**Roof frame for a thermosiphon solar water heater**

**Who and why**
Plumbers in cyclone country fit these heaters on pitched metal roofs. They need a frame that lies parallel to the roof, carries a horizontal tank with two flat collectors side by side below it, and ties them to the battens.

**It must fit**
- Roof: pitch 10 to 45°. Two battens at centres of 1800, 1890, 1980 or 2070 mm, each ±5. The installer's roof screws are No. 14 or M8.
- Cladding: the frame rests on the crests. Apart from its feet and the roof screws, everything stays 5 mm clear.
- Collectors: 1929 to 1938 mm long, 1020 wide, 80 ±0.5 thick, 350 N each when full. They must slide sideways onto their pipe unions before they are fixed.
- Pipe unions: where the collectors' upper corners meet, keep 200 mm of width free from 55 mm above their undersides.
- Tank: up to 4100 N full, on two feet that run across the slope, at least 1000 mm long. Its clamps come with it and use M8 bolts in two rows, 360 ±5 mm apart up the slope.

**Loads**
- Wind to AS/NZS 1170.2: 88 m/s ultimate, with the full gust pressure as uplift on the collectors. Nothing may come off.
- At that load divided by 1.5: no lasting set.
- Full of water at any pitch: a factor of 1.5 against yield.

**Targets**
- No wider than the two collectors.
- No piece over 2.8 m or 10 kg.
- 15 years in coastal air (ISO 9223, C4).
- No drilling of the frame on site; half-inch spanners only.
- 2,000 frames a year, at a works cost of at most 220 US dollars.

**Our shop**
A general metalwork firm: welding, machining, presses, folding, roll-forming, sawing and assembly. Regular suppliers cover castings, extrusions, forgings, mouldings, laser work, coatings and fasteners.

---

**What the wind and the water ask**

The gust pressure is 0.5 × 1.2 × 88² = 4650 Pa. On a collector of about 2 m² that is 9300 N ultimate, or 6200 N at the working load. Each collector's upper and lower edges take 3100 N. At 45° the full tank pushes 4100 × 0.71 = 2900 N down the slope, and the two collectors together push 500 N. Wind sizes most of the frame.

**Two battens, three things to hold**

The collectors' edges are about 1930 mm apart, the battens 1800 to 2070, and the tank's upper foot lies beyond both. Rails screwed straight to the battens would therefore miss the collectors at most settings and leave the tank without support. A welded frame could bridge the gaps, but in these sections it weighs over 40 kg against the limit of 10 kg a piece.

So I use a kit. Two base plates lie along the battens, four channels run up the slope, and two rails cross them. The channels stand at ±200 and ±600 mm. The inner pair lies under even a 1000 mm tank foot; the outer pair stands near the collectors' middles.

The upper plate always uses one round hole in each channel. The lower plate uses one of four slots, 90 mm apart. Each slot is 25 mm long and gives a 7.94 mm screw 8.5 mm of travel either way.

**The channels: steel or aluminium**

A closed tube would hide the nuts, so the section is an open U, 72 × 37 × 3 mm and 2465 long. Both flanges have the same holes, so one part serves either way round. The left channel is turned over, and both outer ones open outwards to the spanner.

With the lower plate at its shortest setting, the collector rail pulls 270 mm beyond it. If a collector's two clamps share the load evenly, an outer channel takes 3100 × (571 − 200)/400 = 2900 N. That bends the net section (about 7000 mm³) to 2900 × 270/7000 = 110 MPa. The flange at the channel's end is worse off: I estimate 350 MPa, against a yield of 355 for S355.

An aluminium channel of equal flange strength needs a 3.65 mm wall and weighs 3.3 kg instead of 7.8. Extrusion costs about three times as much per kilogram as galvanised strip, so the cost aim picks steel. At 8,000 channels, nearly 20 km a year, roll-forming repays its rolls. It asks for one thickness and inside bends of 3 mm. Hot-dip zinc afterwards covers the punched edges.

**A thread that nobody can reach from below**

Once a base plate lies on the roof, no spanner gets under it. Eight bought rivet nuts supply the threads. Each sits in a hexagon hole, so it can't turn, and its head sinks into a seat 1.5 mm deep so that the channel lies flat.

The plate is a top hat, 104 wide and 27 high. The screw's head seats 38 mm above the cladding, so a 1 1/4 inch screw ends 6.25 mm clear of it. A 1 1/2 inch screw would touch.

At the shortest setting, the lift at both collector edges, levered about the upper plate, puts 2900 × (2045 + 133)/1800 = 3500 N on an outer nut. Treated as a clamped disc, 52 mm across between the walls and loaded over the nut's 17 mm bulge, the crown sees 3 × 3500/(2π × 3²) × 1.3 ln(52/17) = 270 MPa. At 2 mm thick that becomes 600, above yield, so the sheet is 3 mm. Roof slots 65 mm either side of each nut keep the span short. At 4,000 plates a year, punching and folding need no dedicated rolls.

**Holding the collectors**

Clamps at all four edges would need eight. Instead, the upper edges slide into the tank rail, between a short foot and a lip 81 mm apart. The thickest collector keeps 0.5 mm of play, goes in tilted and moves sideways onto its unions. A cut-out 240 mm long clears the unions.

The lower edges drop onto a ledge on the collector rail, against its web. Slots in the channels let the opening range from 1922 to 1940 mm. If the rail slips fully downhill, the upper lip still covers 7 mm of a 1929 mm collector.

Four clamps then hold the lower edges. Their lips meet the collector 1.5 mm before the soles could seat, so thickness tolerance can't leave a collector loose.

A collector's middle lies nearer its inner clamp, which can take 3100 × (798 − 510)/453 = 2.0 kN. With the load at the lip's tip, the 3.5 mm lip root sees 2000 × 19/265 = 140 MPa, against a yield of 240.

Rails and clamps are 6061-T6 extrusions, sawn, drilled and anodised. Ledge, lips and hooks then come free with the section.

**Stopping the tank**

The tank rail's wide foot ends in a raised lip that stops the tank's lower foot. At 15 Nm beyond its locking patch's drag, each screw clamps with about 7.5 kN, so four hold 4 × 7.5 × 0.2 = 6 kN by friction against the tank's 2.9 kN. The upper foot stands on the channel ends. A hole and a slot 359 mm apart take the tank's own clamps.

**Screws and thick washers**

All threads are 5/16 UNC, which takes a half-inch spanner. The screws and nuts are stainless A4-80. The highest load comes where wind levers the collector rail about its downhill edge: 2900 × 36.5/11 = 9.6 kN at an outer screw, against a proof load of 20 kN.

Washers 8 mm thick spread such loads. They are round in the channels, rectangular inside the collector rail and square on the tank rail's foot. Bar and plate stock serve all three.

**Order of assembly**

1. The factory sets the rivet nuts after galvanising.
2. The installer lays the channels on the plates, fits washers and short screws, makes the diagonals equal and tightens.
3. The plates are screwed to the battens.
4. The collector rail goes on; its short screws enter upright through its open side. The tank rail follows.
5. The collectors go in, then their clamps, then the tank.

**Check against the brief**

- Battens: met; the slots give ±8.5 mm at all four settings.
- Clear of the cladding: met, 6.25 mm at the screw tips.
- Collector sizes and sideways fitting: met, with an opening of 1922 to 1940 mm and a mouth of 81.
- Pipe unions: met, 240 mm free from 52.5 mm above the undersides.
- Tank clamps: met, 359 mm with 8.5 mm of slot travel either way.
- Ultimate wind: to be tested. The rivet nuts must hold up to 5.3 kN each before prying, and their pull-out strength needs a pull test. The two roof screws beside an outer nut share that load, about 2.6 kN each; their hold in the battens must still be worked out. The outer channels' ends would reach 350 × 1.5 = 525 MPa, far past yield, and need the thicker wall below. That leaves 260 × 1.5 = 390, which may bend them but is under the 430 at which such strip can break.
- No set at the working wind load: to be tested. The outer channels' ends are at about first yield, so the wall must grow to 3.5 mm, which isn't in the model yet: 350 × (3/3.5)² = 260 MPa, at about 9 kg a channel. With a 6 mm foot, an inner clamp's hole edge would by estimate reach 270 MPa against 240 and yield a little. The foot is therefore 8 mm thick, which brings that edge down to 270 × (6/8)² = 150 MPa.
- Water load: met in the channels. If two carry the whole tank at their end slots, they see 2050 × 339/7000 = 100 MPa, against 355/1.5 = 237. The tank's stop sees about 15, against 240/1.5 = 160.
- Width: met, 1726 mm over the clamps, against 2040.
- Largest piece: met, 2465 mm and 7.8 kg, or about 9 kg with the thicker wall.
- Coastal life: to be tested. 70 µm of zinc at 4.2 µm a year lasts 16 years, but it must be ordered specially, since ISO 1461 asks for a mean of only 55 µm on 3 mm steel. It can also go faster beside the stainless washers. On plated rivet nuts, plain zinc would need 15 × 4.2 = 63 µm; they come with some 10 µm of zinc-nickel, which lasts longer but not surely six times as long. So the rivet nuts are of 316 stainless steel; these cost more and can speed the loss of zinc round them, and the pull test must be done on them. All stainless parts and the zinc beside them need a coat of paint, not yet specified.
- No drilling, half-inch spanners: met for the frame's own screws. M8 bolts for the tank and roof usually have 13 mm heads; the buyer must be asked whether those may differ.
- Volume: met by the processes chosen, at about 32 channels and 16 plates a working day.
- Cost: not costed. Steel channels, one channel part for all positions and four clamps instead of eight serve it, but the 220 dollars must be checked against suppliers' prices before release.

I accept one more trade-off. There are no diagonal braces, so friction and the roof screws keep the frame square.

Tightening torque alone isn't enough where gusts can shake a screw loose and a collector off the roof. So all twenty screws come with a nylon locking patch where the nut comes to rest, which on the clamps is 11 mm short of the tip. The patch lies 3 to 8 mm from the tip on the short screws and 8 to 18 mm on the long ones. A trial must set the tightening torques with the patches' drag and show that the stainless threads don't seize.

design.py (build123d, millimetres) builds the pieces and their assembly, and ends with product, the parts list, where each made piece names the folder of its shop programs. Its other words: joins: how the copies of a body hold; order: each copy with the way it comes from, and how far; stands: false if it is held, hung or bolted down; mounted: what a wall, door or bench holds; set: formed after fitting; carries: the load of its use; yearly: how many are made in a year; spec: the ratings, loads, sizes and flows of such a product.

FILE: design.py
"""Pitched-roof frame for a thermosiphon solar water heater with two collectors.

x runs along the battens, y up the roof from the lower base plate, z away from the cladding.
The installer adds the roof screws, and the clamps or straps that suit the tank.
The frame's screws are tightened to 15 Nm, the collector clamps' to 10 Nm, both beyond the locking patches' drag.
"""
from build123d import *


# Layout
CHANNEL_PITCH = 400
CHANNEL_X = [(i - 1.5) * CHANNEL_PITCH for i in range(4)]
BATTEN_CENTRES = 2070
BATTEN_STEP, BATTEN_SETTINGS = 90, 4  # battens at 2070, 1980, 1890 or 1800
TANK_RAIL_Y = BATTEN_CENTRES - 87
Z_CLAMP_Y = BATTEN_CENTRES - 20  # hole for the clamp of a tank with Z feet
OUTER_CLAMP_X, INNER_CLAMP_X = 798, 345
CLAMP_X = [-OUTER_CLAMP_X, -INNER_CLAMP_X, INNER_CLAMP_X, OUTER_CLAMP_X]
SLOT_L, SLOT_W = 25, 10  # for 5/16 UNC screws, M8 roof bolts or No. 14 roof screws
HOLE_D = 9  # clearance for 5/16 UNC

# The collectors, 80 +/- 0.5 thick, slide sideways in the tank rail to meet their pipe unions, and are then clamped
COLLECTOR_T = 80
LIP_PLAY = 1  # under the tank rail's lip, where a collector goes in tilted
CLAMP_BITE = 1.5  # a clamp's lip meets the collector this far before its sole could seat

# Base plate
PLATE_L, PLATE_W, PLATE_H = 1400, 104, 27
PLATE_T, PLATE_R = 3, 3  # thick enough for the crown to bear the wind's pull on the outer rivet nuts
CROWN_W = 58
SEAT_D, SEAT_H = 24, 1.5  # embossed seat that sinks a rivet nut's head flush
ROOF_SLOT_PAIR = 130
ROOF_SLOT_X = [x + side * ROOF_SLOT_PAIR / 2 for x in CHANNEL_X for side in (-1, 1)]

# Channel
CHANNEL_H, CHANNEL_W, CHANNEL_T, CHANNEL_R = 72, 37, 3, 3
GAUGE = 21  # back of the web to the line of holes
GUTTER_END, OVERHANG, TANK_SLOT_INSET = 30, 365, 26
RIDGE_Y = BATTEN_CENTRES + OVERHANG
CHANNEL_L = GUTTER_END + RIDGE_Y
CHANNEL_SLOT_Y = [i * BATTEN_STEP for i in range(BATTEN_SETTINGS)] + [RIDGE_Y - TANK_SLOT_INSET]
CHANNEL_HOLE_Y = [TANK_RAIL_Y, Z_CLAMP_Y, BATTEN_CENTRES]

# Extrusions: sections are corners (y, z, radius), with y = 0 on the line of screws
RAIL_L = 1650
WALL, EDGE_R = 4, 0.5

RAIL_H, RAIL_FLANGE, RAIL_FRONT, RAIL_BACK, RAIL_ROOT_R = 47, 4.5, -11, 16, 2
RAIL_WEB = RAIL_BACK - WALL
LEDGE_END, LEDGE_T, RIB_Y, RIB_W, RIB_H = 41, 3, 22, 3, 6
SPARE_HOLE_X = [-270, 0, 270]
RAIL_THROUGH_X = sorted([-OUTER_CLAMP_X, OUTER_CLAMP_X] + SPARE_HOLE_X + CHANNEL_X)
RAIL_TOP_ONLY_X = [-INNER_CLAMP_X, INNER_CLAMP_X]
COLLECTOR_RAIL_SECTION = [
    # ledge, with its upturned edge
    (RAIL_FRONT, 0, EDGE_R), (LEDGE_END, 0, 4), (LEDGE_END, RIB_H, 1),
    (LEDGE_END - RIB_W, RIB_H, 1), (LEDGE_END - RIB_W, LEDGE_T, 1.5),
    # rib under the collector
    (RIB_Y + RIB_W, LEDGE_T, 1), (RIB_Y + RIB_W, RIB_H, 1), (RIB_Y, RIB_H, 1), (RIB_Y, LEDGE_T, 1),
    # web and flanges
    (RAIL_BACK, LEDGE_T, 1.5), (RAIL_BACK, RAIL_H, EDGE_R),
    (RAIL_FRONT, RAIL_H, EDGE_R), (RAIL_FRONT, RAIL_H - RAIL_FLANGE, EDGE_R),
    (RAIL_WEB, RAIL_H - RAIL_FLANGE, RAIL_ROOT_R), (RAIL_WEB, RAIL_FLANGE, RAIL_ROOT_R),
    (RAIL_FRONT, RAIL_FLANGE, EDGE_R)]

TANK_RAIL_H, FOOT_T, TOE_Y, HEEL_Y = 90, 4.5, -65, 40
WEB_Y, JOG_Z, JOG_H, LIP_Y, LIP_BEVEL = -36, 61, 6, -56, 2
LIP_Z = FOOT_T + COLLECTOR_T + LIP_PLAY
STOP_T, STOP_Z, STOP_REACH, STOP_H = 3.5, 7, 5, 14  # sloping lip for the tank's foot
CUTOUT_L, CUTOUT_Z, CUTOUT_R = 240, 53, 4
TANK_RAIL_HOLE_X = [-OUTER_CLAMP_X, *CHANNEL_X, OUTER_CLAMP_X]
TANK_RAIL_SECTION = [
    # wide foot and its sloping lip
    (TOE_Y, 0, EDGE_R), (HEEL_Y, 0, EDGE_R), (HEEL_Y, STOP_Z, 1),
    (HEEL_Y + STOP_REACH, STOP_Z + STOP_REACH, 1), (HEEL_Y + STOP_REACH - 2, STOP_H, 1),
    (HEEL_Y - STOP_T, STOP_Z + 1, 2), (HEEL_Y - STOP_T, FOOT_T, 1),
    # back of the web
    (WEB_Y + WALL, FOOT_T, 4), (WEB_Y + WALL, JOG_Z - 1, 1), (WEB_Y + 2 * WALL, JOG_Z + JOG_H - 1, 1),
    # top lip, bevelled to lead the collector in
    (WEB_Y + 2 * WALL, TANK_RAIL_H, EDGE_R), (LIP_Y, TANK_RAIL_H, EDGE_R),
    (LIP_Y + LIP_BEVEL, LIP_Z, 1), (WEB_Y + WALL, LIP_Z, 1),
    # front of the web, and short foot
    (WEB_Y + WALL, JOG_Z + JOG_H, 1), (WEB_Y, JOG_Z, 1), (WEB_Y, FOOT_T, 2), (TOE_Y, FOOT_T, 3.5)]

CLAMP_L, CLAMP_REACH, SHOULDER_H = 130, 35, 5
CLAMP_LIP_T, CLAMP_WEB_T, CLAMP_FOOT_T = 4, 5, 8
LIP_DROOP = 0.5  # the lip lies flat on the collector as the clamp rocks on its toe
CLAMP_H = RIB_H + COLLECTOR_T - CLAMP_BITE + CLAMP_LIP_T - RAIL_H
CLAMP_WEB = RAIL_BACK - CLAMP_WEB_T
HOOK_Y, HOOK_T, HOOK_H = RAIL_FRONT - 0.5, 2, 2  # hooks over the rail's edge, so that the clamp can't turn
CLAMP_SECTION = [
    # hook and sole
    (HOOK_Y - HOOK_T, -HOOK_H, EDGE_R), (HOOK_Y, -HOOK_H, EDGE_R), (HOOK_Y, 0, EDGE_R), (RAIL_BACK, 0, 1),
    # inside of the shoulder, and lip
    (RAIL_BACK, CLAMP_H - CLAMP_LIP_T + LIP_DROOP, EDGE_R), (CLAMP_REACH, CLAMP_H - CLAMP_LIP_T, 1),
    (CLAMP_REACH, CLAMP_H, 1),
    # shoulder, web and foot
    (RAIL_BACK - 1, CLAMP_H, 1), (CLAMP_WEB, CLAMP_H - SHOULDER_H, 1), (CLAMP_WEB, CLAMP_FOOT_T, 1.5),
    (HOOK_Y - HOOK_T, CLAMP_FOOT_T, 2.5)]

# Thick washers
WASHER_T = 8
ROUND_D, ROUND_CHAMFER = 30, 1  # the chamfer clears the channel's bend
OBLONG_L, OBLONG_W, WASHER_R = 35, 19, 1
SQUARE_W = 50

# Bought fasteners: 5/16-18 UNC, for a 1/2 inch spanner
THREAD_D, THREAD_PITCH, HEX_AF = 7.94, IN / 18, IN / 2
SCREW_L, HEAD_H, NUT_H, TIP_CHAMFER = 1.5 * IN, 5.2, 6.7, 0.8
SHORT_SCREW_L = 1.25 * IN  # stays clear of the cladding, and goes upright into the collector rail
RIVET_AF, RIVET_L, RIVET_HEAD_D, RIVET_THREAD_L = IN / 2, 20, 18, 10  # half-hexagon rivet nut
RIVET_HOLE_AF = RIVET_AF + 0.2  # leaves room for the zinc
BULGE_D, BULGE_H = 17, 2.5  # as set under the crown


def section(corners):
    """A face with each corner rounded to its own radius."""
    with BuildSketch() as face:
        Polygon(*[corner[:2] for corner in corners], align=None)
        for u, v, radius in corners:
            if radius:
                fillet(face.vertices().sort_by_distance((u, v, 0))[0], radius)
    return face.sketch


def along_x(places):
    return [(x, 0) for x in places]


def make_base_plate():
    brim, crown, t = PLATE_W / 2, CROWN_W / 2, PLATE_T
    with BuildPart() as plate:
        with BuildSketch(Plane.YZ):
            add(section([(0, PLATE_H - t, 0), (crown - t, PLATE_H - t, PLATE_R), (crown - t, 0, PLATE_R + t),
                         (brim, 0, 0), (brim, t, 0), (crown, t, PLATE_R), (crown, PLATE_H, PLATE_R + t),
                         (0, PLATE_H, 0)]))
            mirror(about=Plane.YZ)
        extrude(amount=PLATE_L / 2, both=True)
        with BuildSketch(Plane.XY.offset(PLATE_H)):
            with Locations(along_x(ROOF_SLOT_X)):
                SlotOverall(SLOT_L, SLOT_W)
        extrude(amount=-t, mode=Mode.SUBTRACT)
        for z, mode in (PLATE_H - t, Mode.ADD), (PLATE_H, Mode.SUBTRACT):  # seats of the rivet nuts
            with Locations([(x, 0, z - SEAT_H / 2) for x in CHANNEL_X]):
                Cone(SEAT_D / 2, SEAT_D / 2 + SEAT_H, SEAT_H, mode=mode)
        with BuildSketch():
            with Locations(along_x(CHANNEL_X)):
                RegularPolygon(RIVET_HOLE_AF / 2, 6, major_radius=False)
        extrude(amount=PLATE_H, mode=Mode.SUBTRACT)
    return plate.part


def make_channel():
    back, tip, top, t = -GAUGE, CHANNEL_W - GAUGE, CHANNEL_H / 2, CHANNEL_T
    with BuildPart() as channel:
        with BuildSketch(Plane.XZ.offset(GUTTER_END)):
            add(section([(back, -top, CHANNEL_R + t), (tip, -top, 0), (tip, t - top, 0),
                         (back + t, t - top, CHANNEL_R), (back + t, top - t, CHANNEL_R),
                         (tip, top - t, 0), (tip, top, 0), (back, top, CHANNEL_R + t)]))
        extrude(amount=-CHANNEL_L)
        with BuildSketch():  # both flanges alike, so that a channel serves either way round
            with Locations([(0, y) for y in CHANNEL_SLOT_Y]):
                SlotOverall(SLOT_L, SLOT_W, rotation=90)
            with Locations([(0, y) for y in CHANNEL_HOLE_Y]):
                Circle(SLOT_W / 2)
        extrude(amount=top, both=True, mode=Mode.SUBTRACT)
    return channel.part


def make_collector_rail():
    with BuildPart() as rail:
        with BuildSketch(Plane.YZ):
            add(section(COLLECTOR_RAIL_SECTION))
        extrude(amount=RAIL_L / 2, both=True)
        with Locations(along_x(RAIL_THROUGH_X)):
            Hole(HOLE_D / 2)
        with Locations([(x, 0, RAIL_H) for x in RAIL_TOP_ONLY_X]):
            Hole(HOLE_D / 2, RAIL_FLANGE)
    return rail.part


def make_tank_rail():
    with BuildPart() as rail:
        with BuildSketch(Plane.YZ):
            add(section(TANK_RAIL_SECTION))
        extrude(amount=RAIL_L / 2, both=True)
        with BuildSketch(Plane.XZ):  # clears the corners where the collectors meet
            with Locations((0, TANK_RAIL_H)):
                RectangleRounded(CUTOUT_L, 2 * (TANK_RAIL_H - CUTOUT_Z), CUTOUT_R)
        extrude(amount=-TOE_Y, mode=Mode.SUBTRACT)
        with Locations(along_x(TANK_RAIL_HOLE_X)):
            Hole(HOLE_D / 2)
    return rail.part


def make_collector_clamp():
    with BuildPart() as clamp:
        with BuildSketch(Plane.YZ):
            add(section(CLAMP_SECTION))
        extrude(amount=CLAMP_L / 2, both=True)
        Hole(HOLE_D / 2)
    return clamp.part


def make_round_washer():
    with BuildPart() as washer:
        with BuildSketch():
            Circle(ROUND_D / 2)
        extrude(amount=WASHER_T)
        chamfer(washer.edges().filter_by(GeomType.CIRCLE), ROUND_CHAMFER)
        Hole(HOLE_D / 2)
    return washer.part


def plate_washer(length, width):
    with BuildPart() as washer:
        with BuildSketch():
            RectangleRounded(length, width, WASHER_R)
        extrude(amount=WASHER_T)
        Hole(HOLE_D / 2)
    return washer.part


def make_rectangular_washer():
    return plate_washer(OBLONG_L, OBLONG_W)


def make_square_washer():
    return plate_washer(SQUARE_W, SQUARE_W)


def hexagon(height):
    """A screw's head or a nut's blank, with chamfered corners."""
    with BuildPart() as blank:
        with BuildSketch():
            Circle(HEX_AF / 2 + 1.2)
        extrude(amount=height)
        chamfer(blank.edges().filter_by(GeomType.CIRCLE), 1)
        with BuildSketch():
            RegularPolygon(HEX_AF / 2, 6, major_radius=False)
        extrude(amount=height, mode=Mode.INTERSECT)
    return blank.part


def hexagon_screw(length):
    with BuildPart() as screw:
        with BuildSketch():
            Circle(THREAD_D / 2)
        extrude(amount=-length)
        chamfer(screw.edges().sort_by(Axis.Z)[0], TIP_CHAMFER)
        add(hexagon(HEAD_H))
    return screw.part


def make_screw():
    return hexagon_screw(SCREW_L)


def make_short_screw():
    return hexagon_screw(SHORT_SCREW_L)


def make_nut():
    with BuildPart() as nut:
        add(hexagon(NUT_H))
        Hole(THREAD_D / 2)
    return nut.part


def make_rivet_nut():
    body, head, bulge, thread = RIVET_AF / 2, RIVET_HEAD_D / 2, BULGE_D / 2, THREAD_D / 2
    bore, thread_top, sheet = body - 1.5, RIVET_THREAD_L - RIVET_L, -SEAT_H - PLATE_T
    with BuildPart() as nut:
        with BuildSketch(Plane.XZ):
            add(section([(bore, 0, 0), (bore, thread_top, 0), (thread, thread_top, 0), (thread, -RIVET_L, 0),
                         (body, -RIVET_L, 1.5), (body, sheet - BULGE_H, 0), (bulge, sheet - BULGE_H, 1),
                         (bulge, sheet, 1), (bore + 1, sheet, 0), (bore + 1, -SEAT_H, 0), (head, -SEAT_H, 0),
                         (head, 0, 0)]))
        revolve(axis=Axis.Z)
        with BuildSketch(Plane.XY.offset(sheet)):  # keys the nut in the crown
            RegularPolygon(body, 6, major_radius=False)
            Circle(bore, mode=Mode.SUBTRACT)
        extrude(amount=PLATE_T)
    return nut.part


# Levels of the joints
DECK_Z = PLATE_H + CHANNEL_H
LOWER_FLANGE_Z = PLATE_H + CHANNEL_T
UNDER_DECK_Z = DECK_Z - CHANNEL_T - WASHER_T
UNDER_CLAMP_Z = DECK_Z + RAIL_H - RAIL_FLANGE - WASHER_T
PLATE_JOINTS = [(x, y) for y in (0, BATTEN_CENTRES) for x in CHANNEL_X]
RAIL_JOINTS = [(x, y) for y in (0, TANK_RAIL_Y) for x in CHANNEL_X]

if __name__ == "__main__":
    plate, channel, clamp = make_base_plate(), make_channel(), make_collector_clamp()
    round_washer, oblong, square = make_round_washer(), make_rectangular_washer(), make_square_washer()
    screw, short_screw, nut, rivet_nut = make_screw(), make_short_screw(), make_nut(), make_rivet_nut()
    assembly = Compound(children=[
        *[Location((0, y, 0)) * plate for y in (0, BATTEN_CENTRES)],  # Base plate
        *[Location((x, y, PLATE_H)) * rivet_nut for x, y in PLATE_JOINTS],  # Rivet nut
        Location((CHANNEL_X[0], 0, PLATE_H + CHANNEL_H / 2), (0, 180, 0)) * channel,  # Channel-1
        *[Location((x, 0, PLATE_H + CHANNEL_H / 2)) * channel for x in CHANNEL_X[1:]],  # Channel
        Location((0, 0, DECK_Z)) * make_collector_rail(),  # Collector rail-1
        Location((0, TANK_RAIL_Y, DECK_Z)) * make_tank_rail(),  # Tank rail-1
        *[Location((x, 0, DECK_Z + RAIL_H)) * clamp for x in CLAMP_X],  # Collector clamp
        *[Location((x, y, LOWER_FLANGE_Z)) * round_washer for x, y in PLATE_JOINTS],  # Round washer
        *[Location((x, y, UNDER_DECK_Z)) * round_washer for x, y in RAIL_JOINTS],  # Round washer
        *[Location((x, 0, DECK_Z + RAIL_FLANGE)) * oblong for x in CHANNEL_X],  # Rectangular washer
        *[Location((x, 0, UNDER_CLAMP_Z)) * oblong for x in CLAMP_X],  # Rectangular washer
        *[Location((x, TANK_RAIL_Y, DECK_Z + FOOT_T)) * square for x in CHANNEL_X],  # Square washer
        *[Location((x, y, LOWER_FLANGE_Z + WASHER_T)) * short_screw for x, y in PLATE_JOINTS],  # Short screw
        *[Location((x, 0, DECK_Z + RAIL_FLANGE + WASHER_T)) * short_screw for x in CHANNEL_X],  # Short screw
        *[Location((x, TANK_RAIL_Y, DECK_Z + FOOT_T + WASHER_T)) * screw for x in CHANNEL_X],  # Screw
        *[Location((x, 0, DECK_Z + RAIL_H + CLAMP_FOOT_T)) * screw for x in CLAMP_X],  # Screw
        *[Location((x, y, UNDER_DECK_Z - NUT_H)) * nut for x, y in RAIL_JOINTS],  # Nut
        *[Location((x, 0, UNDER_CLAMP_Z - NUT_H)) * nut for x in CLAMP_X],  # Nut
    ])

CLEAR = 60  # a move that takes a fastener out of a channel or rail


def copies(name, first, last):
    return [f"{name}-{n}" for n in range(first, last + 1)]


def from_above(names):
    return {"put": names, "from": [0, 0, 1], "travel": 2 * CLEAR}


def into_channels(name, first, lift):
    """A row of four goes in at the channels' open sides, then along the screws' axes."""
    return [{"put": copies(name, first, first), "path": [[0, 0, lift], [-CLEAR, 0, 0]]},
            {"put": copies(name, first + 1, first + 3), "path": [[0, 0, lift], [CLEAR, 0, 0]]}]


def into_rail(i):
    """A screw, with its washer on, goes upright into the collector rail's open side and drops into its hole."""
    return [{"group": f"rail screw {i + 1}",
             "steps": [{"put": [f"Rectangular washer-{i + 1}"]}, from_above([f"Short screw-{i + 9}"])]},
            {"put": [f"@rail screw {i + 1}"], "path": [[0, 0, SHORT_SCREW_L - WASHER_T + 0.5], [0, -CLEAR, 0]]}]


def thread(male, top, bottom):
    return [{"male": male, "d": THREAD_D, "pitch": THREAD_PITCH, "from": [0, 0, top], "to": [0, 0, bottom]}]


STEEL = {"material": "structural steel S355", "finish": "zinc steel"}  # cold-forming strip, which takes tight bends
ALUMINIUM = {"material": "aluminium 6061-T6", "finish": "anodised aluminium"}
STAINLESS = {"material": "stainless steel 316", "finish": "stainless steel"}  # for salt air
RAILS = ["Collector rail-1", "Tank rail-1"]
TANK_N, COLLECTOR_N = 4100, 350  # full of water
TANK_Y = (TANK_RAIL_Y + HEEL_Y + RIDGE_Y) / 2  # the tank stands on the channels above its rail
COLLECTOR_X = (INNER_CLAMP_X + OUTER_CLAMP_X) / 2
DOWNHILL = 0.71  # share of the weights that acts down a roof of 45 degrees
UPLIFT_N = 6200  # wind on one collector of 2 m2: the ultimate 4.65 kPa at 88 m/s, over 1.5

product = {
    "name": "Pitched-roof frame for a thermosiphon solar water heater",
    "yearly": 2000,
    "pieces": {
        "Base plate": {"folder": "base_plate", **STEEL},
        "Channel": {"folder": "channel", **STEEL},
        "Collector rail": {"folder": "collector_rail", **ALUMINIUM},
        "Tank rail": {"folder": "tank_rail", **ALUMINIUM},
        "Collector clamp": {"folder": "collector_clamp", **ALUMINIUM},
        "Round washer": {"folder": "round_washer", **STAINLESS},
        "Rectangular washer": {"folder": "rectangular_washer", **STAINLESS, "finish": "blackened steel"},
        "Square washer": {"folder": "square_washer", **STAINLESS},
        "Screw": {"bought": "hexagon set screw 5/16-18 UNC x 1 1/2, A4-80, nylon patch 8 to 18 mm from tip",
                  **STAINLESS,
                  "threads": thread(True, 0, -SCREW_L)},
        "Short screw": {"bought": "hexagon set screw 5/16-18 UNC x 1 1/4, A4-80, nylon patch 3 to 8 mm from tip",
                        **STAINLESS,
                        "threads": thread(True, 0, -SHORT_SCREW_L)},
        "Nut": {"bought": "hexagon nut 5/16-18 UNC, A4-80", **STAINLESS, "threads": thread(False, NUT_H, 0)},
        "Rivet nut": {"bought": "flat-head half-hexagon rivet nut 5/16-18 UNC, stainless steel 316",
                      **STAINLESS, "set": True,
                      "threads": thread(False, RIVET_THREAD_L - RIVET_L, -RIVET_L)},
    },
    "joins": [[f"Rivet nut-{i + 1}", f"Base plate-{i // 4 + 1}", "stake"] for i in range(len(PLATE_JOINTS))],
    "order": [
        {"put": copies("Base plate", 1, 2)},
        from_above(copies("Rivet nut", 1, 8)),
        from_above(copies("Channel", 1, 4)),
        *into_channels("Round washer", 1, 5), *into_channels("Round washer", 5, 5),
        *into_channels("Short screw", 1, SHORT_SCREW_L + 2), *into_channels("Short screw", 5, SHORT_SCREW_L + 2),
        from_above(["Collector rail-1"]),
        *[step for i in range(4) for step in into_rail(i)],
        *into_channels("Round washer", 9, -25), *into_channels("Nut", 1, -18),
        from_above(["Tank rail-1"]),
        from_above(copies("Square washer", 1, 4)),
        from_above(copies("Screw", 1, 4)),
        *into_channels("Round washer", 13, -25), *into_channels("Nut", 5, -18),
        from_above(copies("Collector clamp", 1, 4)),
        from_above(copies("Screw", 5, 8)),
        {"put": copies("Rectangular washer", 5, 8), "path": [[0, 0, -28.5], [0, -CLEAR, 0]]},
        {"put": copies("Nut", 9, 12), "path": [[0, 0, -21], [0, -CLEAR, 0]]},
    ],
    "stands": False,
    "mounted": copies("Base plate", 1, 2),
    "carries": [{"on": RAILS, "newtons": 2 * COLLECTOR_N},
                {"on": copies("Channel", 1, 4), "newtons": TANK_N, "at": [0, TANK_Y, DECK_Z]},
                {"on": copies("Collector clamp", 1, 4), "newtons": UPLIFT_N, "way": [0, 0, 1]},
                {"on": ["Tank rail-1"], "newtons": UPLIFT_N, "way": [0, 0, 1]},
                {"on": ["Tank rail-1"], "newtons": round(TANK_N * DOWNHILL), "way": [0, -1, 0]},
                {"on": ["Collector rail-1"], "newtons": round(2 * COLLECTOR_N * DOWNHILL), "way": [0, -1, 0]}],

    "spec": {
        "size": [2 * OUTER_CLAMP_X + CLAMP_L, PLATE_W / 2 + RIDGE_Y, DECK_Z + TANK_RAIL_H],
        "grams": 50000,
        "loads": [*[{"on": f"Channel-{i + 1}", "newtons": TANK_N / len(CHANNEL_X), "way": [0, 0, -1],
                     "at": [x, TANK_Y, DECK_Z]} for i, x in enumerate(CHANNEL_X)],
                  *[{"on": f"Collector clamp-{i + 1}", "newtons": UPLIFT_N / 4, "way": [0, 0, 1],
                     "at": [x, (RAIL_BACK + CLAMP_REACH) / 2, DECK_Z + RAIL_H + CLAMP_H - CLAMP_LIP_T]}
                    for i, x in enumerate(CLAMP_X)],
                  *[{"on": "Tank rail-1", "newtons": UPLIFT_N / 2, "way": [0, 0, 1],
                     "at": [x, TANK_RAIL_Y + (WEB_Y + LIP_Y) / 2, DECK_Z + LIP_Z]}
                    for x in (-COLLECTOR_X, COLLECTOR_X)]]},
}
